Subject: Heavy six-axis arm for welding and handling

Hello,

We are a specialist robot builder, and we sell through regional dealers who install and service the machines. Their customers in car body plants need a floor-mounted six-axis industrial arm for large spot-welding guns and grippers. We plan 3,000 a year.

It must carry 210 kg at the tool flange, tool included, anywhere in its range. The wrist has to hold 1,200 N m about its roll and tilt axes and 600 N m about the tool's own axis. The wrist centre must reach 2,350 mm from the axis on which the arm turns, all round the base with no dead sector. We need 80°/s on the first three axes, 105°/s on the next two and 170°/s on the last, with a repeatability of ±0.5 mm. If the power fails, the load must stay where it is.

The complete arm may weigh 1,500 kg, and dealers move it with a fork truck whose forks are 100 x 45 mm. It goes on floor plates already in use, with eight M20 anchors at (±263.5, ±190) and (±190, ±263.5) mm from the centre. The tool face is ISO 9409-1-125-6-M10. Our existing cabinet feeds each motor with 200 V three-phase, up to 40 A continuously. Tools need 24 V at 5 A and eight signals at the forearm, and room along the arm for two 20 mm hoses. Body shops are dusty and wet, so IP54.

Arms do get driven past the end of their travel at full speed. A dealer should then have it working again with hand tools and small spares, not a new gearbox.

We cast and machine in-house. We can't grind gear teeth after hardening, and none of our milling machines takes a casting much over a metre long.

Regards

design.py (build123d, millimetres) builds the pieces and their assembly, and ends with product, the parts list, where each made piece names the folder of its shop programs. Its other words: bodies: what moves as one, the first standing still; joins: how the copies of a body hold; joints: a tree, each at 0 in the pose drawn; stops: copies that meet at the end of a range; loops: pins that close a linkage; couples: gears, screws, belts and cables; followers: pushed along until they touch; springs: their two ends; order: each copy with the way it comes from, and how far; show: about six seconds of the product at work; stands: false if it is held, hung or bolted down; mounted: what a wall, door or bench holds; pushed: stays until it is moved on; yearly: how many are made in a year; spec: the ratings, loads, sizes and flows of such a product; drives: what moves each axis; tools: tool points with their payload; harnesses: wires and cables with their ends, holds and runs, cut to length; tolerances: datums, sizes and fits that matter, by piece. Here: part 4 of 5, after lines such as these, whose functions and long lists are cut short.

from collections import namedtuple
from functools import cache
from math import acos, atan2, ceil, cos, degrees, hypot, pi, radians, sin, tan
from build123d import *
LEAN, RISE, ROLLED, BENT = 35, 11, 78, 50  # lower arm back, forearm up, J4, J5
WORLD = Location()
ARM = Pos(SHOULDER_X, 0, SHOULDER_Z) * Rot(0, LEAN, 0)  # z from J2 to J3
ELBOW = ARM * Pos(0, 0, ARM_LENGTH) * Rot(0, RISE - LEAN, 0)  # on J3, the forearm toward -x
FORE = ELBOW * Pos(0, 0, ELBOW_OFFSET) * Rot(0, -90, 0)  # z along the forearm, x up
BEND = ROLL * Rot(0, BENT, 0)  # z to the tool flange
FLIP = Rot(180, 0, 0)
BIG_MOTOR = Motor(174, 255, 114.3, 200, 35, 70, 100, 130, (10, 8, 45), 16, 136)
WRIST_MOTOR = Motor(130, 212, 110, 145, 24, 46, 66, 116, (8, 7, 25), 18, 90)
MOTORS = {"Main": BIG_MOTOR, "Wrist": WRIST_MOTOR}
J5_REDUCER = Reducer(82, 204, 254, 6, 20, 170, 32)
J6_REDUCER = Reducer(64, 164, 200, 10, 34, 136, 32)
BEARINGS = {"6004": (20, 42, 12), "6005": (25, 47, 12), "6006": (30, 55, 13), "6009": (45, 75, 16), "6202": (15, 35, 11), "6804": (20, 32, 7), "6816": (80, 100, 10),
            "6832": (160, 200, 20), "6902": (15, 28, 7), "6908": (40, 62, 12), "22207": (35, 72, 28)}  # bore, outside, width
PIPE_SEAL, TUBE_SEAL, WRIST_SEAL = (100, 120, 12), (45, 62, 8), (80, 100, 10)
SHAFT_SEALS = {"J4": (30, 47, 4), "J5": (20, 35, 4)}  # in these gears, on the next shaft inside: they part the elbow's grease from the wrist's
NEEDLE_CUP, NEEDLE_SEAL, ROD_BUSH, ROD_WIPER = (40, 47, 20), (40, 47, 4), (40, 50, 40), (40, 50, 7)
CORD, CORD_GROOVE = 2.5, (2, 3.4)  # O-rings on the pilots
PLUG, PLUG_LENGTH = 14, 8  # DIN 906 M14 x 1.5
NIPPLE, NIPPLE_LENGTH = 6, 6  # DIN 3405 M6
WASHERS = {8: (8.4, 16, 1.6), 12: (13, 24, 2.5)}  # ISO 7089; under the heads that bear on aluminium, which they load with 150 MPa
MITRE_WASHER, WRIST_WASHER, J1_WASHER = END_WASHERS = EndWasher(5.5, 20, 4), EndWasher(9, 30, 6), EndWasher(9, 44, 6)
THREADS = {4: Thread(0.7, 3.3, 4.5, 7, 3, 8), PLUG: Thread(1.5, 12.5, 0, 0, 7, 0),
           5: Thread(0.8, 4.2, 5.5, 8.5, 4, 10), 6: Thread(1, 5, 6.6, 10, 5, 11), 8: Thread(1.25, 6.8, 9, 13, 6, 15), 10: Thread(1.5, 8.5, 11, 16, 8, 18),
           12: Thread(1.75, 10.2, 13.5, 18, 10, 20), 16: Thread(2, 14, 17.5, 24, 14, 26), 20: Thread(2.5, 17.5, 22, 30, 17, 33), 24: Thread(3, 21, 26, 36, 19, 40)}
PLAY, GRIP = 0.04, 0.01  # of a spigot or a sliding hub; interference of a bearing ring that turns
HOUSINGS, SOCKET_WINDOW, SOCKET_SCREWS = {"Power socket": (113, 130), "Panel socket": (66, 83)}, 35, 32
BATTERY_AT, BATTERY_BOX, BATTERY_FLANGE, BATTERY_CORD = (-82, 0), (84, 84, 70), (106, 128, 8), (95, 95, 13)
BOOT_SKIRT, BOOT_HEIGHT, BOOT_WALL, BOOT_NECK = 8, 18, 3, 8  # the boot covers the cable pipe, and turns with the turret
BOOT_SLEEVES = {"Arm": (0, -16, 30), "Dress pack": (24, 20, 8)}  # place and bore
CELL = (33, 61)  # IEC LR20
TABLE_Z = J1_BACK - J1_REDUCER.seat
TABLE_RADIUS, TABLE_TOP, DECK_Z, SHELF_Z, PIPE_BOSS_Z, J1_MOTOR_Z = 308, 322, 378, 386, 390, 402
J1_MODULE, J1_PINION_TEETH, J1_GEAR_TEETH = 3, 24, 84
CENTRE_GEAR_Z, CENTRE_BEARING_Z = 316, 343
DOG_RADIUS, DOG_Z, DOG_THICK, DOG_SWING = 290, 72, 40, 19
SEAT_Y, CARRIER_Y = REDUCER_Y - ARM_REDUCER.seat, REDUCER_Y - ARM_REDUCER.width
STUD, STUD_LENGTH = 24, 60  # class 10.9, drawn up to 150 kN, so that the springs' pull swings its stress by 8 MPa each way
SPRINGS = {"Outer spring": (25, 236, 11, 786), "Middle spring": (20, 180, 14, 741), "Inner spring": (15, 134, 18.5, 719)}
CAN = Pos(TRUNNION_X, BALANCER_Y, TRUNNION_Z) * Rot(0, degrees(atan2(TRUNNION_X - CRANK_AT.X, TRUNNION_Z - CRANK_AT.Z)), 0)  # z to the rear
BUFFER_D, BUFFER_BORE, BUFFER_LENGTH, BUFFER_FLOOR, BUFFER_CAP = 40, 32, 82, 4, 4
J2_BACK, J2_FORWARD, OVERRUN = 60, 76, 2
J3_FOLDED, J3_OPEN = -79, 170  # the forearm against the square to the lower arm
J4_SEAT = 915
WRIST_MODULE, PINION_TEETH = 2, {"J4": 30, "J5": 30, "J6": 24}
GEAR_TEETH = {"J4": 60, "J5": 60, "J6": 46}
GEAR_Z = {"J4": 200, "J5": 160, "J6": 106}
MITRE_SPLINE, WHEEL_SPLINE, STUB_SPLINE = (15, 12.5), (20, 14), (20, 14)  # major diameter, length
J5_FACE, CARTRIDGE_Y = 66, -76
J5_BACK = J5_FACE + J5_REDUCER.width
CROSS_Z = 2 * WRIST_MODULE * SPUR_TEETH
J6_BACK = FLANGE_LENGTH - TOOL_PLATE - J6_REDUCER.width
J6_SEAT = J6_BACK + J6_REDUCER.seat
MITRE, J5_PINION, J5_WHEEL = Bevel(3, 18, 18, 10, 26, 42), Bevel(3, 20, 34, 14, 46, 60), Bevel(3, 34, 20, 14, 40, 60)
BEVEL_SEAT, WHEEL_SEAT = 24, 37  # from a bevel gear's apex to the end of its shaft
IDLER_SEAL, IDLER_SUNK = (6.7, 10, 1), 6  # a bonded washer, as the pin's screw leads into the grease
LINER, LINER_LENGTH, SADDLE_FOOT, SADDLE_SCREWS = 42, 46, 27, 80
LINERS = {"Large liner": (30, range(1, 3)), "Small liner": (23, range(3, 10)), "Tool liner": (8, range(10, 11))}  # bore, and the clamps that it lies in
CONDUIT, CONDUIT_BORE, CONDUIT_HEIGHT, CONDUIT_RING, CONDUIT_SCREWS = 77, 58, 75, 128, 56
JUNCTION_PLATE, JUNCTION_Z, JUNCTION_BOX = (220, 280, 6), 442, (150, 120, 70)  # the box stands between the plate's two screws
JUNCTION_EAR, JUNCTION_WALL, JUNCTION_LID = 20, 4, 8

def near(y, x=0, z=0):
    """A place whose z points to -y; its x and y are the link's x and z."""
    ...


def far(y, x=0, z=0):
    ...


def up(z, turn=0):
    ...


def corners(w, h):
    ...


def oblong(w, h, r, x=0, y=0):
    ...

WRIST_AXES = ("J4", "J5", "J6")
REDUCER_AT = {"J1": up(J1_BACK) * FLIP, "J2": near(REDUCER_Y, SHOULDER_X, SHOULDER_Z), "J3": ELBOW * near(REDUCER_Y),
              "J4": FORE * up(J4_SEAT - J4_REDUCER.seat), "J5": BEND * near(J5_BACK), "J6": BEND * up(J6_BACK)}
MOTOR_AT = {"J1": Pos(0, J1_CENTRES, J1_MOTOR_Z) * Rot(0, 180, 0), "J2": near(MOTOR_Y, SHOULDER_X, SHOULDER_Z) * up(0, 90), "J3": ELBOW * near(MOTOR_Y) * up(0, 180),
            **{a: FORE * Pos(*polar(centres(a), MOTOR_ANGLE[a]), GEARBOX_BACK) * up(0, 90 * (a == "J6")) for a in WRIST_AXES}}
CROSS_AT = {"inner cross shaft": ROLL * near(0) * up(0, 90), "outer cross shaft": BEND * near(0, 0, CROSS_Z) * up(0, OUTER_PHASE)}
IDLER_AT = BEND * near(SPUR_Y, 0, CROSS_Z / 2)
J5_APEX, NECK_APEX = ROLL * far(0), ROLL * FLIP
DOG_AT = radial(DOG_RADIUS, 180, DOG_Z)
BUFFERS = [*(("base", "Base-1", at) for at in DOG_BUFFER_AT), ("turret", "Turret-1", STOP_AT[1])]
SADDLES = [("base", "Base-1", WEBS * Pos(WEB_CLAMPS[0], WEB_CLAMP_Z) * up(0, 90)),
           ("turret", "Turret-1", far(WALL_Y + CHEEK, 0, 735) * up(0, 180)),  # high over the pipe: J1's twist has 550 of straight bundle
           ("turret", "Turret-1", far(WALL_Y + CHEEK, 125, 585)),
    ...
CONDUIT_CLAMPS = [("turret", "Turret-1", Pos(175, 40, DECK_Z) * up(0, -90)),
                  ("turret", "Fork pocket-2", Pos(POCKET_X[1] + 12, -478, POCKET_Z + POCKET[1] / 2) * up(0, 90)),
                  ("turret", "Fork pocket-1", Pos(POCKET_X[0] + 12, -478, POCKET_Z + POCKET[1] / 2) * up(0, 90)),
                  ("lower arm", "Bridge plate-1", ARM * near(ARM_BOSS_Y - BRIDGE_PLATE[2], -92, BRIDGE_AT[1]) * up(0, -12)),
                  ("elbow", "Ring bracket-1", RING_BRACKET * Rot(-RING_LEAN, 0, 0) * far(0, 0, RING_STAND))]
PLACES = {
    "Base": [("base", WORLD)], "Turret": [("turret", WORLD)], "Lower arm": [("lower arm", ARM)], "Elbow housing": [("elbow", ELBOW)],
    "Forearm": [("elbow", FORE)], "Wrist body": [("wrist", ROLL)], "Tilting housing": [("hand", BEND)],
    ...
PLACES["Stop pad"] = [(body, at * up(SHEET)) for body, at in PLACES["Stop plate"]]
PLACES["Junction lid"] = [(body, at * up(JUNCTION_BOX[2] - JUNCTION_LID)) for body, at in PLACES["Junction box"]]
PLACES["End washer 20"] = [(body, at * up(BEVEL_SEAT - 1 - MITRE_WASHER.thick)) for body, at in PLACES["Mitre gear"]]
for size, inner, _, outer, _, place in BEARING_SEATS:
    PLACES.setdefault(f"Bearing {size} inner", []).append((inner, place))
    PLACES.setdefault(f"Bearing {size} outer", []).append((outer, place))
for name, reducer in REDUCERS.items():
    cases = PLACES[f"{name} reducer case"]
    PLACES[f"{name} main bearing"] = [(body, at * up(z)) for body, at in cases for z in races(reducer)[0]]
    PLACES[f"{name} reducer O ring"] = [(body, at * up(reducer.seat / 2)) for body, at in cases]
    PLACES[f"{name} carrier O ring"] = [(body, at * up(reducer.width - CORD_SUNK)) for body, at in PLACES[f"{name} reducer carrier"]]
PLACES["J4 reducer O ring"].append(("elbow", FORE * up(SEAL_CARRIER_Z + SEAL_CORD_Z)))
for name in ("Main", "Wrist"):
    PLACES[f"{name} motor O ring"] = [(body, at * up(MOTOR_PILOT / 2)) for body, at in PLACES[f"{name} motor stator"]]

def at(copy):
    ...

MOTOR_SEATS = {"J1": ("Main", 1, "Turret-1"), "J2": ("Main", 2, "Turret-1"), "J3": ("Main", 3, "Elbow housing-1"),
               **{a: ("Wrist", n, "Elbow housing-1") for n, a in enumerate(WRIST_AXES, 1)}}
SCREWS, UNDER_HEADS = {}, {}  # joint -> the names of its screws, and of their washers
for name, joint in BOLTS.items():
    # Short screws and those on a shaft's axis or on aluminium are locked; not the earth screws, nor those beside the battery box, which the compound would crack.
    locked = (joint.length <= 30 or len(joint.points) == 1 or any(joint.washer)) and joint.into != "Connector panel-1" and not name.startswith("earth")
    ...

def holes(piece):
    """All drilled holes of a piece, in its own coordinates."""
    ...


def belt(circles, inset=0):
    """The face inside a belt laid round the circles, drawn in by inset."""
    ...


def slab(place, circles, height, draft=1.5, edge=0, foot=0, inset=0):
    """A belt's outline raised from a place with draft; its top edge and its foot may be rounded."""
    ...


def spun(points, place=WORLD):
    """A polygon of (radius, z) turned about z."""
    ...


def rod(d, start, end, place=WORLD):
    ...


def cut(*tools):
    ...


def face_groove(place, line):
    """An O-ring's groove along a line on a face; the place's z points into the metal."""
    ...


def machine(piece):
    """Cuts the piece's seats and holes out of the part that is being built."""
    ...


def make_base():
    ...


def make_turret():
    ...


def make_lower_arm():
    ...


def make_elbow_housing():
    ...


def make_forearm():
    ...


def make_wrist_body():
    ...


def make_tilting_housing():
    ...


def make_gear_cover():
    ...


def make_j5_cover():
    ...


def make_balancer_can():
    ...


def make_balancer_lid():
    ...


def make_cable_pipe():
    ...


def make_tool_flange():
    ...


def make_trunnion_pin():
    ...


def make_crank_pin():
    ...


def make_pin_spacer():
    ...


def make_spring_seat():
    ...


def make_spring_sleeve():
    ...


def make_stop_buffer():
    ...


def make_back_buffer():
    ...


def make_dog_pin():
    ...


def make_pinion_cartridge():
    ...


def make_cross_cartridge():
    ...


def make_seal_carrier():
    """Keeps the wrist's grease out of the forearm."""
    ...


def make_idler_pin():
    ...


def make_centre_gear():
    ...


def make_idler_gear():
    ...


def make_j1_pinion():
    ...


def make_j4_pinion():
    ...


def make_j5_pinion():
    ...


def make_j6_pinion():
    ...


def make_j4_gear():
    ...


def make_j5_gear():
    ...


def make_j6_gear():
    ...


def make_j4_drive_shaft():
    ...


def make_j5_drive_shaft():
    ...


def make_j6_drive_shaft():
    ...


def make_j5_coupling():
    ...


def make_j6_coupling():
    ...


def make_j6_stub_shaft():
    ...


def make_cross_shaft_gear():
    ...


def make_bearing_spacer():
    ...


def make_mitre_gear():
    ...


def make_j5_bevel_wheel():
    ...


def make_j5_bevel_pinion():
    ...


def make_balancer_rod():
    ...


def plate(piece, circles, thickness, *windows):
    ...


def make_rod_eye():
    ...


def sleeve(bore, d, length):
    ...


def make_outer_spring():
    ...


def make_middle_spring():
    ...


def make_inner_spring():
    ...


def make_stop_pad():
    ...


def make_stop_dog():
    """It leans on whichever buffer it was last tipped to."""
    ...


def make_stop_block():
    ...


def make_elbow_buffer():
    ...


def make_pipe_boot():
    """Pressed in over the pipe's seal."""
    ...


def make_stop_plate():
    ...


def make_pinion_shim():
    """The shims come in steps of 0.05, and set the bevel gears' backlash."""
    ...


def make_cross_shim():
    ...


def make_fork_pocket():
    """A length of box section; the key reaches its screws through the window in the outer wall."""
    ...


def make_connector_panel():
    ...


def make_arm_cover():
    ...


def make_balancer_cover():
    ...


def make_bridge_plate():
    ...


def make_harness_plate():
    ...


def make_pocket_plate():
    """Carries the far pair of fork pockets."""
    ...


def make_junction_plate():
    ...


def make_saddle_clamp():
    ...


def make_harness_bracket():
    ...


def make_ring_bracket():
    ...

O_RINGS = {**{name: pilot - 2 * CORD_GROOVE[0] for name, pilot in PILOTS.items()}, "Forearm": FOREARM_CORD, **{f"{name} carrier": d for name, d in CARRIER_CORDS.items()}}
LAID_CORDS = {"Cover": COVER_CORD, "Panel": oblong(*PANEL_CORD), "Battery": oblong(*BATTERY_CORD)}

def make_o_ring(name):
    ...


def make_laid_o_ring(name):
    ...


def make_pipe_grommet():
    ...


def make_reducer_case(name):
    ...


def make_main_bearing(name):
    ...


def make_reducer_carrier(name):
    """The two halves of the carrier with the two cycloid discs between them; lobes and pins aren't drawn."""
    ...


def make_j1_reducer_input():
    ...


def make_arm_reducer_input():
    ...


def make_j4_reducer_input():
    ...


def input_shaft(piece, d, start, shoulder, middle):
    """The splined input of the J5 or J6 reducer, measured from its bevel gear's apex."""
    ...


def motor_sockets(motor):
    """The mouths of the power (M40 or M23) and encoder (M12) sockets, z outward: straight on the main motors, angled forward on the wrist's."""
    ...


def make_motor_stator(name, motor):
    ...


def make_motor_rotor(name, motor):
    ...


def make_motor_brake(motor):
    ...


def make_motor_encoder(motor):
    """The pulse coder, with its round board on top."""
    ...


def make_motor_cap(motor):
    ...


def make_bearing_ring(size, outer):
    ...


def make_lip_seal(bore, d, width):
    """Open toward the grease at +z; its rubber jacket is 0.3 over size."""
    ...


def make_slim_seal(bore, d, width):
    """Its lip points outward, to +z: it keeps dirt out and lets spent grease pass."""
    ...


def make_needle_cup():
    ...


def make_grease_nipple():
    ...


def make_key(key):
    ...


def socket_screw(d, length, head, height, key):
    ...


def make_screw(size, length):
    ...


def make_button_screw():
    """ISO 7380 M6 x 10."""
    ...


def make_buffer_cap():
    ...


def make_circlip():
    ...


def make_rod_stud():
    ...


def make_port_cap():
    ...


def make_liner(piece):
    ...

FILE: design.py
def make_conduit_clamp():
    """A hinged ring with a toggle catch and a swivel insert, on its foot."""
    bore, r, middle = CONDUIT / 2, CONDUIT_RING / 2, near(0, 0, CONDUIT_HEIGHT)
    with BuildPart() as part:
        add(spun([(bore, -12), (bore + 4, -21), (r - 12, -21), (r - 10, -15), (r, -15, 4), (r, -4), (r - 3, -4), (r - 3, 4), (r, 4), (r, 15, 4), (r - 10, 15), (r - 12, 21), (bore + 4, 21), (bore, 12)], middle))
        add(slab(WORLD, oblong(64, 76, 8), 12, 0))
        add(slab(up(12), oblong(60, 28, 4), 14, 0))
        add([rod(20, -13, 13, middle * Pos(-r - 2, 0)), slab(middle * up(-11), oblong(16, 46, 4, r + 1), 22, 0)])
        machine("Conduit clamp")
    return part.part


def make_panel_socket(piece):
    window, pitch = HOUSINGS[piece]
    with BuildPart() as part:
        add(slab(WORLD, oblong(SOCKET_SCREWS + 11, pitch + 10, 4), 4, 0))
        add(slab(up(-14), oblong(SOCKET_WINDOW - 1, window - 1, 3), 42, 0))
        cut(slab(up(12), oblong(SOCKET_WINDOW - 7, window - 8, 2), 16, 0))
        machine(piece)
    return part.part


def make_battery_box():
    width, height, depth = BATTERY_BOX
    with BuildPart() as part:
        add([slab(WORLD, oblong(*BATTERY_FLANGE), 4, 0), slab(up(4 - depth), oblong(width, height, 8), depth, 0)])
        cut(*(rod(CELL[0] + 1.5, 4, 4 - CELL[1], Pos(*spot)) for spot in corners(36, 36)), face_groove(WORLD, LAID_CORDS["Battery"]))
        machine("Battery box")
    return part.part


def make_battery_lid():
    with BuildPart() as part:
        add(plate("Battery lid", oblong(*BATTERY_FLANGE), 4))
        cut(face_groove(WORLD, LAID_CORDS["Battery"]))
    return part.part


JUNCTION_SOCKETS = [Pos(-JUNCTION_BOX[0] / 2 - 12, y, 38) * Rot(0, -90, 0) for y in (-28, 14)]
JUNCTION_OUTLETS = [near(-JUNCTION_BOX[1] / 2 - 12, x, 38) for x in (-35, 35)]  # toward the wrist, capped until a tool is fitted


def make_junction_box():
    width, length, height = JUNCTION_BOX
    with BuildPart() as part:
        add([slab(WORLD, oblong(width + 2 * JUNCTION_EAR, length, 6), 5, 0), slab(WORLD, oblong(width, length, 10), height - JUNCTION_LID, 0)])
        add([rod(26, 0, -14, mouth) for mouth in JUNCTION_SOCKETS + JUNCTION_OUTLETS])
        add([slab(mouth * up(-8), [(0, 0, 15)], 12, 0, 2) for mouth in JUNCTION_OUTLETS])
        cut(slab(up(JUNCTION_WALL), oblong(width, length, 10), height, 0, inset=JUNCTION_WALL))
        machine("Junction box")
    return part.part


def make_junction_lid():
    with BuildPart() as part:
        add(slab(WORLD, oblong(*JUNCTION_BOX[:2], 10), JUNCTION_LID, 0, 5))
        cut(slab(WORLD, oblong(*JUNCTION_BOX[:2], 10), JUNCTION_LID - JUNCTION_WALL, 0, inset=JUNCTION_WALL))
    return part.part


def copies(piece, shape):
    return [place * shape for _, place in PLACES[piece]]


if __name__ == "__main__":
    assembly = Compound(children=[
        *copies("Base", make_base()),  # Base
        *copies("Turret", make_turret()),  # Turret
        *copies("Lower arm", make_lower_arm()),  # Lower arm
        *copies("Elbow housing", make_elbow_housing()),  # Elbow housing
        *copies("Forearm", make_forearm()),  # Forearm
        *copies("Wrist body", make_wrist_body()),  # Wrist body
        *copies("Tilting housing", make_tilting_housing()),  # Tilting housing
        *copies("Gear cover", make_gear_cover()),  # Gear cover
        *copies("J5 cover", make_j5_cover()),  # J5 cover
        *copies("Tool flange", make_tool_flange()),  # Tool flange
        *copies("Connector panel", make_connector_panel()),  # Connector panel
        *copies("Panel O ring", make_laid_o_ring("Panel")),  # Panel O ring
        *copies("Bond washer", sleeve(6.1, 14, 1)),  # Bond washer
        *copies("Power socket", make_panel_socket("Power socket")),  # Power socket
        *copies("Panel socket", make_panel_socket("Panel socket")),  # Panel socket
        *copies("Battery box", make_battery_box()),  # Battery box
        *copies("Battery lid", make_battery_lid()),  # Battery lid
        *copies("Battery O ring", make_laid_o_ring("Battery")),  # Battery O ring
        *copies("Earth washer", sleeve(8.2, 18, 1)),  # Earth washer
        *copies("Battery cell", sleeve(0, *CELL)),  # Battery cell
        *copies("Cable pipe", make_cable_pipe()),  # Cable pipe
        *copies("Pipe O ring", make_o_ring("Pipe")),  # Pipe O ring
        *copies("Pipe seal", make_lip_seal(*PIPE_SEAL)),  # Pipe seal
        *copies("Pipe grommet", make_pipe_grommet()),  # Pipe grommet
        *copies("Pipe boot", make_pipe_boot()),  # Pipe boot
        *copies("Centre gear", make_centre_gear()),  # Centre gear
        *copies("J1 pinion", make_j1_pinion()),  # J1 pinion
        *copies("J1 reducer case", make_reducer_case("J1")),  # J1 reducer case
        *copies("J1 reducer carrier", make_reducer_carrier("J1")),  # J1 reducer carrier
        *copies("J1 reducer input", make_j1_reducer_input()),  # J1 reducer input
        *copies("Arm reducer case", make_reducer_case("Arm")),  # Arm reducer case
        *copies("Arm reducer carrier", make_reducer_carrier("Arm")),  # Arm reducer carrier
        *copies("Arm reducer input", make_arm_reducer_input()),  # Arm reducer input
        *copies("J4 reducer case", make_reducer_case("J4")),  # J4 reducer case
        *copies("J4 reducer carrier", make_reducer_carrier("J4")),  # J4 reducer carrier
        *copies("J4 reducer input", make_j4_reducer_input()),  # J4 reducer input
        *copies("J5 reducer case", make_reducer_case("J5")),  # J5 reducer case
        *copies("J5 reducer carrier", make_reducer_carrier("J5")),  # J5 reducer carrier
        *copies("J5 reducer input", input_shaft("J5 reducer input", WHEEL_SPLINE[0], WHEEL_SEAT, J5_WHEEL.back, J5_BACK - J5_REDUCER.width / 2)),  # J5 reducer input
        *copies("J6 reducer case", make_reducer_case("J6")),  # J6 reducer case
        *copies("J6 reducer carrier", make_reducer_carrier("J6")),  # J6 reducer carrier
        *copies("J6 reducer input", input_shaft("J6 reducer input", MITRE_SPLINE[0], BEVEL_SEAT, MITRE.back, J6_BACK - CROSS_Z + J6_REDUCER.width / 2)),  # J6 reducer input
        *copies("Main motor stator", make_motor_stator("Main", BIG_MOTOR)),  # Main motor stator
        *copies("Main motor brake", make_motor_brake(BIG_MOTOR)),  # Main motor brake
        *copies("Main motor encoder", make_motor_encoder(BIG_MOTOR)),  # Main motor encoder
        *copies("Main motor cap", make_motor_cap(BIG_MOTOR)),  # Main motor cap
        *copies("Wrist motor stator", make_motor_stator("Wrist", WRIST_MOTOR)),  # Wrist motor stator
        *copies("Wrist motor brake", make_motor_brake(WRIST_MOTOR)),  # Wrist motor brake
        *copies("Wrist motor encoder", make_motor_encoder(WRIST_MOTOR)),  # Wrist motor encoder
        *copies("Wrist motor cap", make_motor_cap(WRIST_MOTOR)),  # Wrist motor cap
        *copies("Main motor rotor", make_motor_rotor("Main", BIG_MOTOR)),  # Main motor rotor
        *copies("Wrist motor rotor", make_motor_rotor("Wrist", WRIST_MOTOR)),  # Wrist motor rotor
        *copies("Key 10x8", make_key(BIG_MOTOR.key)),  # Key 10x8
        *copies("Key 8x7", make_key(WRIST_MOTOR.key)),  # Key 8x7
        *copies("End washer 44", sleeve(*J1_WASHER)),  # End washer 44
        *copies("End washer 30", sleeve(*WRIST_WASHER)),  # End washer 30
        *copies("Balancer can", make_balancer_can()),  # Balancer can
        *copies("Balancer lid", make_balancer_lid()),  # Balancer lid
        *copies("Balancer cover", make_balancer_cover()),  # Balancer cover
        *copies("Rod bush", sleeve(ROD_BUSH[0] + 2 * PLAY, ROD_BUSH[1] + PLAY, ROD_BUSH[2])),  # Rod bush
        *copies("Rod wiper", make_slim_seal(*ROD_WIPER)),  # Rod wiper
        *copies("Balancer rod", make_balancer_rod()),  # Balancer rod
        *copies("Rod eye", make_rod_eye()),  # Rod eye
        *copies("Rod stud", make_rod_stud()),  # Rod stud
        *copies("Spring seat", make_spring_seat()),  # Spring seat
        *copies("Outer spring", make_outer_spring()),  # Outer spring
        *copies("Middle spring", make_middle_spring()),  # Middle spring
        *copies("Inner spring", make_inner_spring()),  # Inner spring
        *copies("Spring sleeve", make_spring_sleeve()),  # Spring sleeve
        *copies("Needle bearing", make_needle_cup()),  # Needle bearing
        *copies("Needle seal", make_slim_seal(*NEEDLE_SEAL)),  # Needle seal
        *copies("Grease nipple", make_grease_nipple()),  # Grease nipple
        *copies("Trunnion pin", make_trunnion_pin()),  # Trunnion pin
        *copies("Crank pin", make_crank_pin()),  # Crank pin
        *copies("Pin spacer", make_pin_spacer()),  # Pin spacer
        *copies("J4 pinion", make_j4_pinion()),  # J4 pinion
        *copies("J5 pinion", make_j5_pinion()),  # J5 pinion
        *copies("J6 pinion", make_j6_pinion()),  # J6 pinion
        *copies("J4 gear", make_j4_gear()),  # J4 gear
        *copies("J5 gear", make_j5_gear()),  # J5 gear
        *copies("J6 gear", make_j6_gear()),  # J6 gear
        *copies("J4 drive shaft", make_j4_drive_shaft()),  # J4 drive shaft
        *copies("J5 drive shaft", make_j5_drive_shaft()),  # J5 drive shaft
        *copies("J6 drive shaft", make_j6_drive_shaft()),  # J6 drive shaft
        *copies("Set screw", socket_screw(6, 10, 0, 0, 3)),  # Set screw
        *copies("J4 gear seal", make_slim_seal(*SHAFT_SEALS["J4"])),  # J4 gear seal
        *copies("J5 gear seal", make_slim_seal(*SHAFT_SEALS["J5"])),  # J5 gear seal
        *copies("J5 coupling", make_j5_coupling()),  # J5 coupling
        *copies("J6 coupling", make_j6_coupling()),  # J6 coupling
        *copies("Pinion cartridge", make_pinion_cartridge()),  # Pinion cartridge
        *copies("Pinion shim", make_pinion_shim()),  # Pinion shim
        *copies("J5 bevel pinion", make_j5_bevel_pinion()),  # J5 bevel pinion
        *copies("J5 bevel wheel", make_j5_bevel_wheel()),  # J5 bevel wheel
        *copies("Circlip", make_circlip()),  # Circlip
        *copies("J6 stub shaft", make_j6_stub_shaft()),  # J6 stub shaft
        *copies("Mitre gear", make_mitre_gear()),  # Mitre gear
        *copies("Cross cartridge", make_cross_cartridge()),  # Cross cartridge
        *copies("Cross shim", make_cross_shim()),  # Cross shim
        *copies("Bearing spacer", make_bearing_spacer()),  # Bearing spacer
        *copies("Cartridge O ring", make_o_ring("Cartridge")),  # Cartridge O ring
        *copies("Sealing washer", sleeve(5.3, 15, 1)),  # Sealing washer
        *copies("Cross shaft gear", make_cross_shaft_gear()),  # Cross shaft gear
        *copies("Idler gear", make_idler_gear()),  # Idler gear
        *copies("Idler pin", make_idler_pin()),  # Idler pin
        *copies("Tube seal", make_lip_seal(*TUBE_SEAL)),  # Tube seal
        *copies("Seal carrier", make_seal_carrier()),  # Seal carrier
        *copies("Forearm O ring", make_o_ring("Forearm")),  # Forearm O ring
        *copies("Cover O ring", make_laid_o_ring("Cover")),  # Cover O ring
        *copies("Wrist seal", make_lip_seal(*WRIST_SEAL)),  # Wrist seal
        *copies("Cover dowel", sleeve(0, 6, 20)),  # Cover dowel
        *copies("Flange dowel", sleeve(0, 8, 16)),  # Flange dowel
        *copies("Stop plate", make_stop_plate()),  # Stop plate
        *copies("Stop dog", make_stop_dog()),  # Stop dog
        *copies("Dog pin", make_dog_pin()),  # Dog pin
        *copies("Stop block", make_stop_block()),  # Stop block
        *copies("Stop buffer", make_stop_buffer()),  # Stop buffer
        *copies("Buffer cap", make_buffer_cap()),  # Buffer cap
        *copies("Back buffer", make_back_buffer()),  # Back buffer
        *copies("Elbow buffer", make_elbow_buffer()),  # Elbow buffer
        *copies("Port cap", make_port_cap()),  # Port cap
        *copies("Grease plug", socket_screw(PLUG, PLUG_LENGTH, 0, 0, THREADS[PLUG].key)),  # Grease plug
        *copies("Arm cover", make_arm_cover()),  # Arm cover
        *copies("Bridge plate", make_bridge_plate()),  # Bridge plate
        *copies("Harness plate", make_harness_plate()),  # Harness plate
        *copies("Harness bracket", make_harness_bracket()),  # Harness bracket
        *copies("Ring bracket", make_ring_bracket()),  # Ring bracket
        *copies("Pocket plate", make_pocket_plate()),  # Pocket plate
        *copies("Fork pocket", make_fork_pocket()),  # Fork pocket
        *copies("Saddle clamp", make_saddle_clamp()),  # Saddle clamp
        *copies("Large liner", make_liner("Large liner")),  # Large liner
        *copies("Small liner", make_liner("Small liner")),  # Small liner
        *copies("Tool liner", make_liner("Tool liner")),  # Tool liner
        *copies("Conduit clamp", make_conduit_clamp()),  # Conduit clamp
        *copies("Junction plate", make_junction_plate()),  # Junction plate
        *copies("Junction box", make_junction_box()),  # Junction box
        *copies("Junction lid", make_junction_lid()),  # Junction lid
        *copies("Stop pad", make_stop_pad()),  # Stop pad
        *copies("End washer 20", sleeve(*MITRE_WASHER)),  # End washer 20
        *copies("Bearing 6832 inner", make_bearing_ring("6832", outer=False)),  # Bearing 6832 inner
        *copies("Bearing 6832 outer", make_bearing_ring("6832", outer=True)),  # Bearing 6832 outer
        *copies("Bearing 22207 inner", make_bearing_ring("22207", outer=False)),  # Bearing 22207 inner
        *copies("Bearing 22207 outer", make_bearing_ring("22207", outer=True)),  # Bearing 22207 outer
        *copies("Bearing 6009 inner", make_bearing_ring("6009", outer=False)),  # Bearing 6009 inner
        *copies("Bearing 6009 outer", make_bearing_ring("6009", outer=True)),  # Bearing 6009 outer
        *copies("Bearing 6006 inner", make_bearing_ring("6006", outer=False)),  # Bearing 6006 inner
        *copies("Bearing 6006 outer", make_bearing_ring("6006", outer=True)),  # Bearing 6006 outer
        *copies("Bearing 6004 inner", make_bearing_ring("6004", outer=False)),  # Bearing 6004 inner
        *copies("Bearing 6004 outer", make_bearing_ring("6004", outer=True)),  # Bearing 6004 outer
        *copies("Bearing 6005 inner", make_bearing_ring("6005", outer=False)),  # Bearing 6005 inner
        *copies("Bearing 6005 outer", make_bearing_ring("6005", outer=True)),  # Bearing 6005 outer
        *copies("Bearing 6908 inner", make_bearing_ring("6908", outer=False)),  # Bearing 6908 inner
        *copies("Bearing 6908 outer", make_bearing_ring("6908", outer=True)),  # Bearing 6908 outer
        *copies("Bearing 6902 inner", make_bearing_ring("6902", outer=False)),  # Bearing 6902 inner
        *copies("Bearing 6902 outer", make_bearing_ring("6902", outer=True)),  # Bearing 6902 outer
        *copies("Bearing 6804 inner", make_bearing_ring("6804", outer=False)),  # Bearing 6804 inner
        *copies("Bearing 6804 outer", make_bearing_ring("6804", outer=True)),  # Bearing 6804 outer
        *copies("Bearing 6202 inner", make_bearing_ring("6202", outer=False)),  # Bearing 6202 inner
        *copies("Bearing 6202 outer", make_bearing_ring("6202", outer=True)),  # Bearing 6202 outer
        *copies("Bearing 6816 inner", make_bearing_ring("6816", outer=False)),  # Bearing 6816 inner
        *copies("Bearing 6816 outer", make_bearing_ring("6816", outer=True)),  # Bearing 6816 outer
        *copies("J1 main bearing", make_main_bearing("J1")),  # J1 main bearing
        *copies("J1 reducer O ring", make_o_ring("J1 reducer")),  # J1 reducer O ring
        *copies("J1 carrier O ring", make_o_ring("J1 carrier")),  # J1 carrier O ring
        *copies("Arm main bearing", make_main_bearing("Arm")),  # Arm main bearing
        *copies("Arm reducer O ring", make_o_ring("Arm reducer")),  # Arm reducer O ring
        *copies("Arm carrier O ring", make_o_ring("Arm carrier")),  # Arm carrier O ring
        *copies("J4 main bearing", make_main_bearing("J4")),  # J4 main bearing
        *copies("J4 reducer O ring", make_o_ring("J4 reducer")),  # J4 reducer O ring
        *copies("J4 carrier O ring", make_o_ring("J4 carrier")),  # J4 carrier O ring
        *copies("J5 main bearing", make_main_bearing("J5")),  # J5 main bearing
        *copies("J5 reducer O ring", make_o_ring("J5 reducer")),  # J5 reducer O ring
        *copies("J5 carrier O ring", make_o_ring("J5 carrier")),  # J5 carrier O ring
        *copies("J6 main bearing", make_main_bearing("J6")),  # J6 main bearing
        *copies("J6 reducer O ring", make_o_ring("J6 reducer")),  # J6 reducer O ring
        *copies("J6 carrier O ring", make_o_ring("J6 carrier")),  # J6 carrier O ring
        *copies("Main motor O ring", make_o_ring("Main motor")),  # Main motor O ring
        *copies("Wrist motor O ring", make_o_ring("Wrist motor")),  # Wrist motor O ring
        *copies("Screw M4x8", make_screw(4, 8)),  # Screw M4x8
        *copies("Screw M5x12 with thread lock", make_screw(5, 12)),  # Screw M5x12 with thread lock
        *copies("Screw M5x14", make_screw(5, 14)),  # Screw M5x14
        *copies("Screw M5x35", make_screw(5, 35)),  # Screw M5x35
        *copies("Screw M6x10", make_screw(6, 10)),  # Screw M6x10
        *copies("Screw M6x10 button head with thread lock", make_button_screw()),  # Screw M6x10 button head with thread lock
        *copies("Screw M6x10 with thread lock", make_screw(6, 10)),  # Screw M6x10 with thread lock
        *copies("Screw M6x12 with thread lock", make_screw(6, 12)),  # Screw M6x12 with thread lock
        *copies("Screw M6x16 with thread lock", make_screw(6, 16)),  # Screw M6x16 with thread lock
        *copies("Screw M6x20 with thread lock", make_screw(6, 20)),  # Screw M6x20 with thread lock
        *copies("Screw M6x40", make_screw(6, 40)),  # Screw M6x40
        *copies("Screw M8x16", make_screw(8, 16)),  # Screw M8x16
        *copies("Screw M8x20 with thread lock", make_screw(8, 20)),  # Screw M8x20 with thread lock
        *copies("Screw M8x30 with thread lock", make_screw(8, 30)),  # Screw M8x30 with thread lock
        *copies("Screw M8x35 with thread lock", make_screw(8, 35)),  # Screw M8x35 with thread lock
        *copies("Screw M8x45 with thread lock", make_screw(8, 45)),  # Screw M8x45 with thread lock
        *copies("Screw M8x80 with thread lock", make_screw(8, 80)),  # Screw M8x80 with thread lock
        *copies("Screw M10x12 with thread lock", make_screw(10, 12)),  # Screw M10x12 with thread lock
        *copies("Screw M10x25 with thread lock", make_screw(10, 25)),  # Screw M10x25 with thread lock
        *copies("Screw M10x35", make_screw(10, 35)),  # Screw M10x35
        *copies("Screw M10x40", make_screw(10, 40)),  # Screw M10x40
        *copies("Screw M10x90", make_screw(10, 90)),  # Screw M10x90
        *copies("Screw M10x90 with thread lock", make_screw(10, 90)),  # Screw M10x90 with thread lock
        *copies("Screw M12x35", make_screw(12, 35)),  # Screw M12x35
        *copies("Screw M12x45", make_screw(12, 45)),  # Screw M12x45
        *copies("Screw M12x50 with thread lock", make_screw(12, 50)),  # Screw M12x50 with thread lock
        *copies("Screw M16x30 with thread lock", make_screw(16, 30)),  # Screw M16x30 with thread lock
        *copies("Screw M16x45", make_screw(16, 45)),  # Screw M16x45
        *copies("Screw M16x60", make_screw(16, 60)),  # Screw M16x60
        *copies("Screw M16x120", make_screw(16, 120)),  # Screw M16x120
        *copies("Screw M20x55 with thread lock", make_screw(20, 55)),  # Screw M20x55 with thread lock
        *copies("Washer M6", sleeve(*IDLER_SEAL)),  # Washer M6
        *copies("Washer M8", sleeve(*WASHERS[8])),  # Washer M8
        *copies("Washer M12", sleeve(*WASHERS[12])),  # Washer M12
    ])


# ================================================================ wiring
def point(place, x=0, y=0, z=0):
    return [round(v, 4) for v in (place * Pos(x, y, z)).position]


def way(place, x=0, y=0, z=1):
    return [round(v, 7) for v in (place * Pos(x, y, z)).position - place.position]


def liner(n):
    return next(f"{piece}-{clamps.index(n) + 1}" for piece, (_, clamps) in LINERS.items() if n in clamps)


def saddle(n):
    place = SADDLES[n - 1][2]
    return {"by": liner(n), "at": point(place, z=LINER / 2), "along": way(place, 0, 1, 0)}


def conduit_clamp(n):
    place = CONDUIT_CLAMPS[n - 1][2]
    return {"by": f"Conduit clamp-{n}", "at": point(place, z=CONDUIT_HEIGHT), "along": way(place, 0, 1, 0)}


def panel_end(socket, pins, amps, y=0):
    return {"on": "Connector panel-1", "drawn": socket, "by": f"heavy-duty {pins}", "amps": amps, "at": point(at(socket), 0, y, -14), "out": [-1, 0, 0],
            "fitted_in_place": True, "keyed": "coding pins"}


def motor_ends():
    """The main motors' power plugs are angled."""
    ends = {}
    for a, (kind, n, _) in MOTOR_SEATS.items():
        for use, plug, mouth in zip(("power", "encoder"), (FEEDS[kind].plug, "M12 8"), motor_sockets(MOTORS[kind])):
            ends[f"{a} {use}"] = {"on": f"{kind} motor stator-{n}", "by": plug, "at": point(MOTOR_AT[a] * mouth), "out": way(MOTOR_AT[a] * mouth), "keyed": "axis tag and length of the branch"}
        if kind == "Main":
            ends[f"{a} power"]["exit"] = way(MOTOR_AT[a], *((0, 0, -1) if a == "J1" else (0, -1, 0)))
    return ends


def motor_wires():
    """Single fine-stranded cores, which bear J1's twist as no thick cable does."""
    wires = []
    for k, (a, (kind, n, _)) in enumerate(MOTOR_SEATS.items()):
        _, size, amps = FEEDS[kind]
        wires += [[f"{a}_{net}", f"{kind.lower()} power.{4 * (n - 1) + pin}", f"{a} power.{pin}", f"{size} mm2 PTFE flex 600 V {colour}", amps * (net != "PE")]
                  for pin, (net, colour) in enumerate((("U", "red"), ("V", "white"), ("W", "black"), ("PE", "green-yellow")), 1)]
        wires += [[f"{a}_{net}", f"brakes.{2 * k + pin}", f"{a} power.{4 + pin}", f"0.5 mm2 PTFE flex 600 V {colour}", 0.6] for pin, (net, colour) in enumerate((("BK+", "yellow"), ("BK-", "blue")), 1)]
        wires += [[f"{a}_{net}", f"battery.{2 * k + pin}", f"{a} encoder.{5 + pin}", f"AWG24 PTFE flex 600 V {colour}", 0.01] for pin, (net, colour) in enumerate((("6V", "brown"), ("0VB", "grey")), 1)]
    return wires


def encoder_cables():
    """A thick pair for the supply, and a thin one for the data."""
    cores = [("5V", "red", 0.3), ("0V", "black", 0.3), ("RD", "white 0.14 mm2", 0.02), ("XRD", "green 0.14 mm2", 0.02), ("SCREEN", "grey", 0)]
    return [{"kind": "2x0.5 + 2x0.14 twisted screened robot cable", "d": 5.5, "from": "encoders", "to": f"{a} encoder",
             "cores": [[f"{a}_{net}", str(7 * k + pin), str(pin), colour, load] for pin, (net, colour, load) in enumerate(cores, 1)]} for k, a in enumerate(MOTOR_SEATS)]


def tool_wires():
    power = [[f"TOOL_{net}", f"panel.{pin}", f"tool power.{pin}", f"2.5 mm2 PTFE flex {colour}", amps]
             for pin, (net, colour, amps) in enumerate((("24V", "brown", 5), ("0V", "blue", 5), ("PE", "green-yellow", 0)), 1)]
    return power + [[f"TOOL_IO{pin}", f"panel.{pin + 7}", f"tool signals.{pin}", f"0.5 mm2 PTFE flex {colour}", 0.2]
                    for pin, colour in enumerate("white brown green yellow grey pink blue red".split(), 1)]


def earth_lead(n, x, length, *points):
    """From an earth terminal of the power socket's frame, which also earths its housing, to a screw of its own on bare metal."""
    place = at(f"Bond washer-{n}")
    return {"name": f"Earth lead {n}", "after": "@panel" if n == 1 else SCREWS["earth 2"][0],
            "ends": {"socket": {"on": "Power socket-1", "by": "ferrule", "at": point(at("Power socket-1"), x, -52, -14), "out": [-1, 0, 0]},
                     "stud": {"on": SCREWS[f"earth {n}"][0], "by": "ring M6", "at": point(place, z=1), "out": [0, 0, 1], "row": way(place)}},
            "wires": [["PE", "socket.1", "stud.1", f"{FEEDS['Main'].size} mm2 PTFE flex 600 V green-yellow"]], "runs": [["socket", length, *points, "stud"]]}


def through_boot(harness):
    x, y, _ = BOOT_SLEEVES[harness]
    return [[x, y, PIPE_BOSS_Z + z] for z in (0, BOOT_HEIGHT + BOOT_NECK + 5)]


def sleeved(*via, colour="grey"):
    return {"via": list(via), "cover": f"{colour} sleeve"}


def branch(*via):
    return sleeved(*via, colour="black")


def conduit(*via):
    return {"via": list(via), "cover": f"blue conduit {CONDUIT_BORE}"}


def on(place, *points):
    return [point(place, *p) for p in points]


# The controller stands in its own cabinet, with the mains breaker and every rail's fuse; the rails come in at the three sockets on the base, beside its earth screw.
#   200 V three-phase from the six-axis amplifier, with earth. At 0.83 N m/A the motors' rated torques take 36 A at each of J1 to J3 (88 A for a second),
#   and 14.5 A at each of J4 to J6 (36 A for a second).
#   The earth core ends on the power socket's frame; from there one lead goes to the panel and one to the base.
#   90 V DC, 0.6 A to each brake, from the amplifier's brake outputs, through the power plugs. The stop circuit drops both rails, and the brakes close.
#   5 V, 0.3 A and a serial pair for each encoder; 6 V from the four cells in the base keeps their turn count.
#   Tool: 24 V, 5 A and signals, through the blue conduit to the junction box on the forearm.
Feed = namedtuple("Feed", "plug size amps")
FEEDS = {"Main": Feed("M40 6", 10, 36), "Wrist": Feed("M23 6", 4, 14.5)}

HARNESSES = [
    {"name": "Arm", "after": "Saddle clamp-1",
     "ends": {"main power": panel_end("Power socket-1", 12, 40, -26), "wrist power": panel_end("Power socket-1", 12, 16, 18), "brakes": panel_end("Power socket-1", 12, 10, 44),
              "encoders": panel_end("Panel socket-1", 42, 10), **motor_ends(),
              "battery": {"on": "Battery box-1", "by": "JST XH 12", "at": point(at("Battery box-1"), 10, 0, 4 - BATTERY_BOX[2]), "out": [-1, 0, 0], "row": [0, 0, 1], "fitted_in_place": True}},
     "cables": encoder_cables(), "wires": motor_wires(), "holds": {f"c{n}": saddle(n) for n in range(1, 10)},
     "runs": [branch("main power", 290, [290, 85, 70], [215, 45, 80], "c1"), branch("wrist power", 290, [290, 85, 120], [215, 45, 105], "c1"), branch("brakes", 295, [290, 80, 148], [215, 45, 120], "c1"),
              branch("encoders", 275, [300, 30, 105], [225, 45, 98], "c1"), branch("battery", 250, [280, -40, 120], [225, 15, 110], "c1"),
              sleeved("c1", 970, [160, -135, 88], [85, -150, 75], [20, -85, 80], [0, -22, 150], *through_boot("Arm"), "c2"),
              branch("c2", 450, [-10, 10, 830], [-110, 120, 800], "J1 power"), branch("c2", 585, [-10, 20, 840], [-120, 170, 810], [-205, 188, 700], "J1 encoder"),
              branch("c2", 465, [-30, 0, 840], [-150, 150, 840], "J2 power"), branch("c2", 570, [-30, -10, 860], [-200, 90, 900], [-320, 170, 900], "J2 encoder"),
              sleeved("c2", 430, [12, -15, 815], [62, -10, 845], [115, -15, 815], [127, -19, 740], "c3"),
              sleeved("c3", 360, [110, -12, 505], [58, -35, 460], [15, -100, 425], "c4"),
              sleeved("c4", 290, [-15, -270, 420], [-40, -335, 490], "c5"),
              sleeved("c5", 625, [-230, -335, 540], *on(ARM, (0, -312, -60), (-61, -285, 40), (-72, -258, 130)), "c6"),
              sleeved("c6", 528, "c7"),
              sleeved("c7", 790, *on(ARM, (-40, -250, 860), (15, -275, 915), (45, -298, 985), (5, -305, 1062), (-85, -305, 1120), (-175, -300, 1170)), "c8"),
              sleeved("c8", 315, *on(ELBOW, (-234, -212, 352), (-224, -140, 375), (-198, -60, 376)), "c9"),
              branch("c9", 495, *on(ELBOW, (-190, 170, 350), (-175, 200, 200)), "J3 power"),
              branch("c9", 660, *on(ELBOW, (-195, 170, 360), (-255, 215, 200), (-250, 190, 20)), "J3 encoder"),
              branch("c9", 510, *on(ELBOW, (-175, 165, 360), (-110, 180, 250), (-50, 100, 150)), "J6 power"),
              branch("c9", 510, *on(ELBOW, (-170, 165, 370), (-90, 175, 260), (-30, 100, 175)), "J6 encoder"),
              branch("c9", 255, *on(ELBOW, (-150, 90, 372)), "J5 power"), branch("c9", 280, *on(ELBOW, (-150, 85, 384)), "J5 encoder"),
              branch("c9", 355, *on(ELBOW, (-150, 100, 390), (-105, 40, 390), (-70, -35, 375)), "J4 power"),
              branch("c9", 385, *on(ELBOW, (-155, 85, 398), (-118, 30, 395), (-70, -65, 375)), "J4 encoder")]},
    {"name": "Dress pack", "after": "Saddle clamp-10",
     "ends": {"panel": panel_end("Panel socket-2", 42, 10),
              **{use: {"on": "Junction box-1", "by": plug, "at": point(at("Junction box-1") * mouth), "out": way(at("Junction box-1") * mouth), "keyed": "inserts differ"}
                 for use, plug, mouth in zip(("tool power", "tool signals"), ("M23 6", "M23 9"), JUNCTION_SOCKETS)}},
     "wires": tool_wires(), "holds": {"c10": saddle(10), **{f"d{n}": conduit_clamp(n) for n in range(1, 6)}},
     "runs": [branch("panel", 270, [300, 122, 145], [215, 125, 115], "c10"), branch("c10", 740, [165, 22, 90], [70, 20, 90], [24, 20, 160], *through_boot("Dress pack"), [80, 32, 462], "d1"),
              conduit("d1", 1040, [320, 22, 440], [410, -60, 410], [465, -200, 365], [475, -360, 360], [420, -455, 415], [335, -478, 490], "d2"), conduit("d2", 258, "d3"),
              conduit("d3", 1075, [-160, -465, 540], [-268, -425, 578], [-328, -395, 666], [-333, -375, 795], [-286, -368, 932], [-202, -365, 1063], [-108, -362, 1166], "d4"),
              conduit("d4", 1180, [85, -368, 1295], [215, -390, 1370], [280, -425, 1490], [262, -460, 1620], [175, -450, 1770], [82, -360, 1890], "d5"),
              branch("d5", 935, *on(ELBOW, (-318, -80, 312), (-298, 20, 355), (-288, 120, 345), (-300, 195, 285), (-315, 200, 120), (-400, 160, 5)), "tool power"),
              branch("d5", 910, *on(ELBOW, (-305, -80, 312), (-286, 20, 358), (-276, 120, 348), (-288, 195, 285), (-300, 200, 120), (-380, 160, 5)), "tool signals")]},
    earth_lead(1, -10, 170, [335, 45, 70], [345, 38, 125], [385, 38, 120]), earth_lead(2, 10, 295, [310, 100, 55], [245, 110, 95], [200, 113, 115]),
]


# ================================================================ materials and bought parts
YELLOW, BLACK, GREY = "#f2bd12 paint", "#1b1b1d paint", "#333336 paint"
IRON, ALUMINIUM, GEAR_STEEL, STEEL, MILD, ALLOY = "ductile iron", "aluminium A356", "case-hardening steel 16MnCr5", "steel C45", "mild steel S235", "alloy steel 42CrMo4"
MADE = [
    (IRON, YELLOW, ["Turret", "Lower arm", "Wrist body", "Tilting housing", "Balancer can", "Balancer lid"]),
    (IRON, GREY, ["Base"]),
    (ALUMINIUM, YELLOW, ["Elbow housing", "Forearm", "Gear cover", "J5 cover"]),  # heat-treated to T6 before they are cut, for which the shop has no step
    (GEAR_STEEL, "steel", ["Centre gear", "J1 pinion", "J4 pinion", "J5 pinion", "J6 pinion", "J4 gear", "J5 gear", "J6 gear", "Cross shaft gear", "Idler gear",
                           "Mitre gear", "J5 bevel pinion", "J5 bevel wheel"]),
    (ALLOY, "steel", ["J4 drive shaft", "J5 drive shaft", "J6 drive shaft", "J6 stub shaft", "J5 coupling", "J6 coupling"]),  # the long ones from tempered, centreless-ground stock
    (ALLOY, "chrome", ["Balancer rod"]),
    (STEEL, "steel", ["Cable pipe", "Pinion cartridge", "Cross cartridge", "Idler pin", "Spring seat", "Pin spacer", "Bearing spacer"]),
    ("aluminium 6061-T6", "aluminium", ["Seal carrier"]),
    ("steel DC01", "steel", ["Pinion shim", "Cross shim"]),
    (ALLOY, "blackened steel", ["Tool flange", "Trunnion pin", "Crank pin", "Rod eye", "Dog pin"]),
    (STEEL, "blackened steel", ["Stop block"]),
    ("acetal (POM)", "white plastic", ["Spring sleeve"]),
    ("spring steel", "blackened steel", list(SPRINGS)),
    ("rubber NBR", "black rubber", ["Stop pad", "Pipe boot"]),
    (MILD, YELLOW, ["Arm cover", "Balancer cover", "Saddle clamp", "Harness plate", "Harness bracket"]),
    (MILD, BLACK, ["Bridge plate", "Ring bracket", "Junction plate", "Stop plate", "Stop buffer"]),
    (MILD, GREY, ["Connector panel"]),
    ("structural steel S355", GREY, ["Pocket plate", "Fork pocket"]),
    ("wear steel 450 HB", GREY, ["Stop dog"]),
    ("structural steel S355", YELLOW, ["Elbow buffer"]),
    ("aluminium 3003-H14", BLACK, ["Back buffer"]),
]
RATIOS = {"J1": 60, "J2": 231, "J3": 231, "J4": 81, "J5": 51, "J6": 57}  # of the reducers alone
# The reducers are made to the robot maker's order: each bears the name of the nearest catalogue size, whose flange and ratio differ
REDUCER_UNITS = {  # name, and grams of case, carrier, input and one main bearing
    "J1": ("hollow cycloidal reducer, RV-500C class, 4900 N m, ratio 60, with main bearings and oil seal", 52000, 84000, 5000, 2500),
    "Arm": ("cycloidal reducer, RV-550N class, 5400 N m, ratio 231, with main bearings and oil seal", 15500, 40000, 900, 1600),
    "J4": ("hollow cycloidal reducer, RV-155C class, 1470 N m, ratio 81, with main bearings and oil seal", 11000, 12000, 1000, 250),
    "J5": ("cycloidal reducer, RV-160N class, 1600 N m, ratio 51, with main bearings and oil seal", 6800, 12000, 600, 650),
    "J6": ("cycloidal reducer, RV-80N class, 784 N m, ratio 57, with main bearings and oil seal", 3600, 5200, 350, 300)}
MOTOR_UNITS = {  # name, and grams of stator, rotor, brake, encoder and cap
    "Main": ("AC servo motor aiS 30/4000, 200 V, 5.5 kW, 30 N m, 4000 rpm, with special 45 N m brake and absolute encoder", 16500, 8500, 4200, 350, 250),
    "Wrist": ("AC servo motor aiS 12/4000, 200 V, 2.5 kW, 12 N m, 4000 rpm, with 12 N m brake and absolute encoder", 8500, 3400, 1600, 350, 200)}


def tapped(piece):
    return [{"male": False, "d": h.d, "pitch": THREADS[h.d].pitch, "from": point(h.place), "to": point(h.place, z=-h.depth)} for h in holes(piece) if h.kind == "tap"]


def male_thread(d, length):
    return [{"male": True, "d": d, "pitch": THREADS[d].pitch, "from": [0, 0, 0], "to": [0, 0, -length]}]


PIECES = {name: {"folder": name.lower().replace(" ", "_"), "material": material, "finish": finish} for material, finish, names in MADE for name in names}


def buy(piece, name, finish="steel", material="steel", **more):
    PIECES[piece] = {"bought": name, "finish": finish, "material": material, **({"threads": tapped(piece)} if tapped(piece) else {}), **more}


for name, (unit, case, carrier, shaft, bearing) in REDUCER_UNITS.items():
    buy(f"{name} reducer case", unit, BLACK, grams=case)
    buy(f"{name} reducer carrier", unit, "blackened steel", grams=carrier)
    buy(f"{name} reducer input", unit, grams=shaft)
    buy(f"{name} main bearing", unit, grams=bearing)
for name, (unit, stator, rotor, brake, encoder, cap) in MOTOR_UNITS.items():
    buy(f"{name} motor stator", unit, BLACK, grams=stator)
    buy(f"{name} motor rotor", unit, grams=rotor)
    buy(f"{name} motor brake", unit, "zinc steel", grams=brake)
    buy(f"{name} motor encoder", unit, "dark green plastic", "aluminium", grams=encoder)
    buy(f"{name} motor cap", unit, "#d5202f plastic", "PBT-GF30", grams=cap)
for name, inside in O_RINGS.items():
    buy(f"{name} O ring", f"ORING {inside:g}x{CORD}", "black rubber", "rubber NBR")
for name, line in LAID_CORDS.items():
    buy(f"{name} O ring", f"O-ring of {CORD} cord, {belt(line).outer_wire().length:.0f} round, laid in an oblong groove", "black rubber", "rubber NBR")
for size, sizes in BEARINGS.items():
    kind = "sealed (BS2-2207-2RS), relubricable spherical roller" if size == "22207" else "ball"
    for side in ("inner", "outer"):
        buy(f"Bearing {size} {side}", f"BEARING {size}" if sizes[0] <= 25 else f"{kind} bearing {size}, {sizes[0]} x {sizes[1]} x {sizes[2]}")
for piece, (width, height, length) in (("Key 10x8", BIG_MOTOR.key), ("Key 8x7", WRIST_MOTOR.key)):
    buy(piece, f"parallel key DIN 6885 A {width}x{height}x{length}")
for piece, sizes in (("Pipe seal", PIPE_SEAL), ("Tube seal", TUBE_SEAL), ("Wrist seal", WRIST_SEAL)):
    buy(piece, "rotary shaft lip seal DIN 3760 {} x {} x {}".format(*sizes), "black rubber", "rubber NBR")
for washer in END_WASHERS:
    buy(f"End washer {washer.d}", "hardened shaft end washer {} x {} x {}, 45 HRC".format(*washer))
for piece, (bundle, _) in LINERS.items():
    buy(piece, f"slit rubber cable clamp insert, bore {bundle}", "black rubber", "rubber NBR")
buy("Port cap", "rubber blanking plug for a 90 hole", "black rubber", "rubber NBR")
buy("Needle bearing", "drawn cup needle roller bearing BK4020, closed end")
buy("Needle seal", "sealing ring G {} x {} x {} for needle bearings".format(*NEEDLE_SEAL), "black rubber", "rubber NBR")
buy("Rod wiper", "press-in rod wiper seal {} x {} x {}".format(*ROD_WIPER), "black rubber", "rubber NBR")
buy("Rod bush", "self-lubricating bronze bush with graphite plugs, {} x {} x {}".format(*ROD_BUSH), "bronze", "bronze")
for a, sizes in SHAFT_SEALS.items():
    buy(f"{a} gear seal", "springless rotary shaft lip seal {} x {} x {}".format(*sizes), "black rubber", "rubber FKM")
buy("Grease nipple", "flush grease nipple DIN 3405 A M6", "zinc steel", threads=male_thread(NIPPLE, NIPPLE_LENGTH))
buy("Buffer cap", f"push-in rubber bumper, {BUFFER_D} across, for a {BUFFER_BORE} bore", "black rubber", "rubber NBR")
buy("Circlip", "circlip DIN 471 40 x 1.75", "blackened steel", "spring steel", flexible=True)
buy("Grease plug", "taper screw plug DIN 906 M14 x 1.5, with thread sealant", "blackened steel", threads=male_thread(PLUG, PLUG_LENGTH))
buy("Pipe grommet", "open rubber grommet for the end of a 90 bore", "black rubber", "rubber NBR")
buy("Sealing washer", "bonded sealing washer 5.3 x 15 x 1", "zinc steel")
buy("Washer M6", "bonded sealing washer {} x {} x {}".format(*IDLER_SEAL), "zinc steel")
buy("Earth washer", "toothed contact washer 8.2 x 18 x 1", "zinc steel")
buy("Bond washer", "toothed contact washer 6.1 x 14 x 1", "zinc steel")
buy("Conduit clamp", "hinged clamp for corrugated conduit NW70", "#2e2e31 plastic", "PA6-GF30", grams=380)
buy("Power socket", "heavy-duty bulkhead socket, size 24B, IP65 with flange gasket, with two earth terminals and six modules, 400 V: 12 contacts of 40 A, 12 of 16 A and 12 of 10 A", "grey paint", "aluminium", grams=420)
buy("Panel socket", "heavy-duty bulkhead socket, size 10B, IP65 with flange gasket, with 42-way crimp insert, 250 V 10 A", "grey paint", "aluminium", grams=160)
buy("Battery box", "panel battery box for four D cells, 6 V, with 0.5 A fuse", "black plastic", "ABS", grams=140)
buy("Battery lid", "lid for the panel battery box, with contact springs", "black plastic", "ABS", grams=45)
buy("Battery cell", "alkaline D cell LR20 1.5 V, encoder backup", "zinc steel", grams=140)
for piece, grams in (("Junction box", 1000), ("Junction lid", 220)):
    buy(piece, "die-cast junction box IP67 with sealed lid, two M23 inlets wired to two capped M23 outlets", BLACK, "aluminium", grams=grams)
PIECES.update({piece: {"bought": ("ISO7380 {}" if "button" in piece else "ISO4762 {} 12.9").format(piece.split()[1]), "finish": "blackened steel"} for piece in PLACES if piece.startswith("Screw")})
PIECES.update({f"Washer M{size}": {"bought": f"ISO7089 M{size}", "finish": "blackened steel"} for size in WASHERS})
PIECES.update({"Set screw": {"bought": "ISO4026 M6x10"}, "Rod stud": {"bought": f"ROD M{STUD}x{STUD_LENGTH} 10.9"},  # both go in with thread lock
               "Cover dowel": {"bought": "ISO2338 6x20"}, "Flange dowel": {"bought": "ISO2338 8x16"}})

# ================================================================ what moves
BODIES = {"base": []}
for piece, placed in PLACES.items():
    for n, (body, _) in enumerate(placed, 1):
        BODIES.setdefault(body, []).append(f"{piece}-{n}")


def hinge(name, on, moves, place, **more):
    return {"name": name, "type": "hinge", "on": on, "moves": moves, "at": point(place), "axis": way(place), **more}


# The ranges are the controller's, which also keeps the links from meeting. J1, J2, J3 and J5 have their stops just beyond.
JOINTS = [
    hinge("J1", "base", "turret", up(TABLE_Z), range=[-180, 180]),
    hinge("J2", "turret", "lower arm", ARM * near(SEAT_Y), range=[LEAN - J2_BACK, LEAN + J2_FORWARD]),
    hinge("J3", "lower arm", "elbow", ELBOW * far(SEAT_Y), range=[J3_FOLDED + LEAN - RISE, J3_OPEN + LEAN - RISE]),
    hinge("J4", "elbow", "wrist", FORE * up(J4_SEAT), range=[-360 - ROLLED, 360 - ROLLED]),
    hinge("J5", "wrist", "hand", J5_APEX, range=[-125 - BENT, 125 - BENT]),
    hinge("J6", "hand", "flange", BEND * up(J6_SEAT), range=[-360, 360]),
    hinge("J1 dog", "base", "J1 dog", DOG_AT, range=[-2 * DOG_SWING, 0]),
    hinge("balancer swing", "turret", "balancer", CAN * far(0), range=[-8, 42]),
    {**hinge("balancer stroke", "balancer", "balancer rod", CAN * FLIP, range=[-50, 180]), "type": "slide"},
    *(hinge(f"{a} motor", "turret" if a in ("J1", "J2") else "elbow", f"{a} rotor", place) for a, place in MOTOR_AT.items()),
    hinge("J1 centre gear", "turret", "J1 centre gear", up(CENTRE_GEAR_Z)),
    *(hinge(f"{a} shaft", "elbow", f"{a} shaft", FORE * up(GEAR_Z[a])) for a in WRIST_AXES),
    hinge("J5 input", "hand", "J5 input", J5_APEX * up(J5_FACE)),
    *(hinge(shaft, "hand", shaft, place * up(MITRE.back)) for shaft, place in CROSS_AT.items()),
    hinge("idler", "hand", "idler", IDLER_AT),
    hinge("J6 input", "hand", "J6 input", REDUCER_AT["J6"]),
]


def couple(follows, drive, ratio, follower, driver, **more):
    return {"follows": follows, "drive": drive, "ratio": ratio, "between": [follower, driver], **more}


COUPLES = [
    couple("J1 centre gear", "J1", RATIOS["J1"], "J1 reducer input-1", "J1 reducer carrier-1", unit=True),
    couple("J1 motor", "J1 centre gear", J1_GEAR_TEETH / J1_PINION_TEETH, "J1 pinion-1", "Centre gear-1"),
    couple("J2 motor", "J2", RATIOS["J2"], "Arm reducer input-1", "Arm reducer carrier-1", unit=True),
    couple("J3 motor", "J3", RATIOS["J3"], "Arm reducer input-2", "Arm reducer carrier-2", unit=True),
    couple("J4 shaft", "J4", RATIOS["J4"], "J4 reducer input-1", "J4 reducer carrier-1", unit=True),
    couple("J5 input", "J5", -RATIOS["J5"], "J5 reducer input-1", "J5 reducer carrier-1", unit=True),
    # The wrist is coupled: the J5 shaft also turns along with J4, and the J6 shaft with J4 and J5. A couple takes one drive only
    couple("J5 shaft", "J5 input", J5_WHEEL.teeth / J5_PINION.teeth * (1 - 1 / RATIOS["J5"]), "J5 bevel pinion-1", "J5 bevel wheel-1"),
    couple("J6 input", "J6", RATIOS["J6"], "J6 reducer input-1", "J6 reducer carrier-1", unit=True),
    couple("outer cross shaft", "J6 input", -1, "Mitre gear-3", "Mitre gear-4"),
    couple("idler", "outer cross shaft", -1, "Idler gear-1", "Cross shaft gear-2"),
    couple("inner cross shaft", "idler", -1, "Cross shaft gear-1", "Idler gear-1"),
    couple("J6 shaft", "inner cross shaft", 1, "Mitre gear-1", "Mitre gear-2"),
    *(couple(f"{a} motor", f"{a} shaft", -GEAR_TEETH[a] / PINION_TEETH[a], f"{a} pinion-1", f"{a} gear-1") for a in WRIST_AXES),
]


def bearing(size, n=1):
    return [f"Bearing {size} inner-{n}", f"Bearing {size} outer-{n}"]


KEY_SEATS = {"Key 10x8": [f"Main motor rotor-{n}" for n in (1, 2, 3)], "Key 8x7": [f"Wrist motor rotor-{n}" for n in (1, 2, 3)]}
JOINS = [*([f"{key}-{n}", shaft, "press"] for key, shafts in KEY_SEATS.items() for n, shaft in enumerate(shafts, 1)),
         ["Pipe seal-1", "Turret-1", "press"], ["Tube seal-1", "Forearm-1", "press"], ["Tube seal-2", "Seal carrier-1", "press"], ["Wrist seal-1", "Tilting housing-1", "press"],
         *([copy, "Balancer lid-1", "press"] for copy in ("Rod bush-1", "Rod bush-2", "Rod wiper-1")), ["Pipe grommet-1", "Cable pipe-1", "press"], ["Pipe boot-1", "Turret-1", "press"],
         *([f"Needle {part}-{n}", "Balancer can-1", "press"] for part in ("bearing", "seal") for n in (1, 2)), *([f"Cover dowel-{n}", "Tilting housing-1", "press"] for n in (1, 2)),
         *([f"Port cap-{n}", "Lower arm-1", "press"] for n in (1, 2, 3)), *([f"Buffer cap-{n}", f"Stop buffer-{n}", "press"] for n in range(1, len(BUFFERS) + 1)),
         *([f"{a} gear seal-1", f"{a} gear-1", "press"] for a in SHAFT_SEALS), ["Spring sleeve-1", "Balancer rod-1", "press"],
         ["J5 coupling-1", "J5 bevel pinion-1", "press"], ["J6 coupling-1", "J6 stub shaft-1", "press"], ["Flange dowel-1", "J6 reducer carrier-1", "press"]]
JOINS += [[f"Stop pad-{n}", f"Stop plate-{n}", "glue"] for n in (1, 2)]
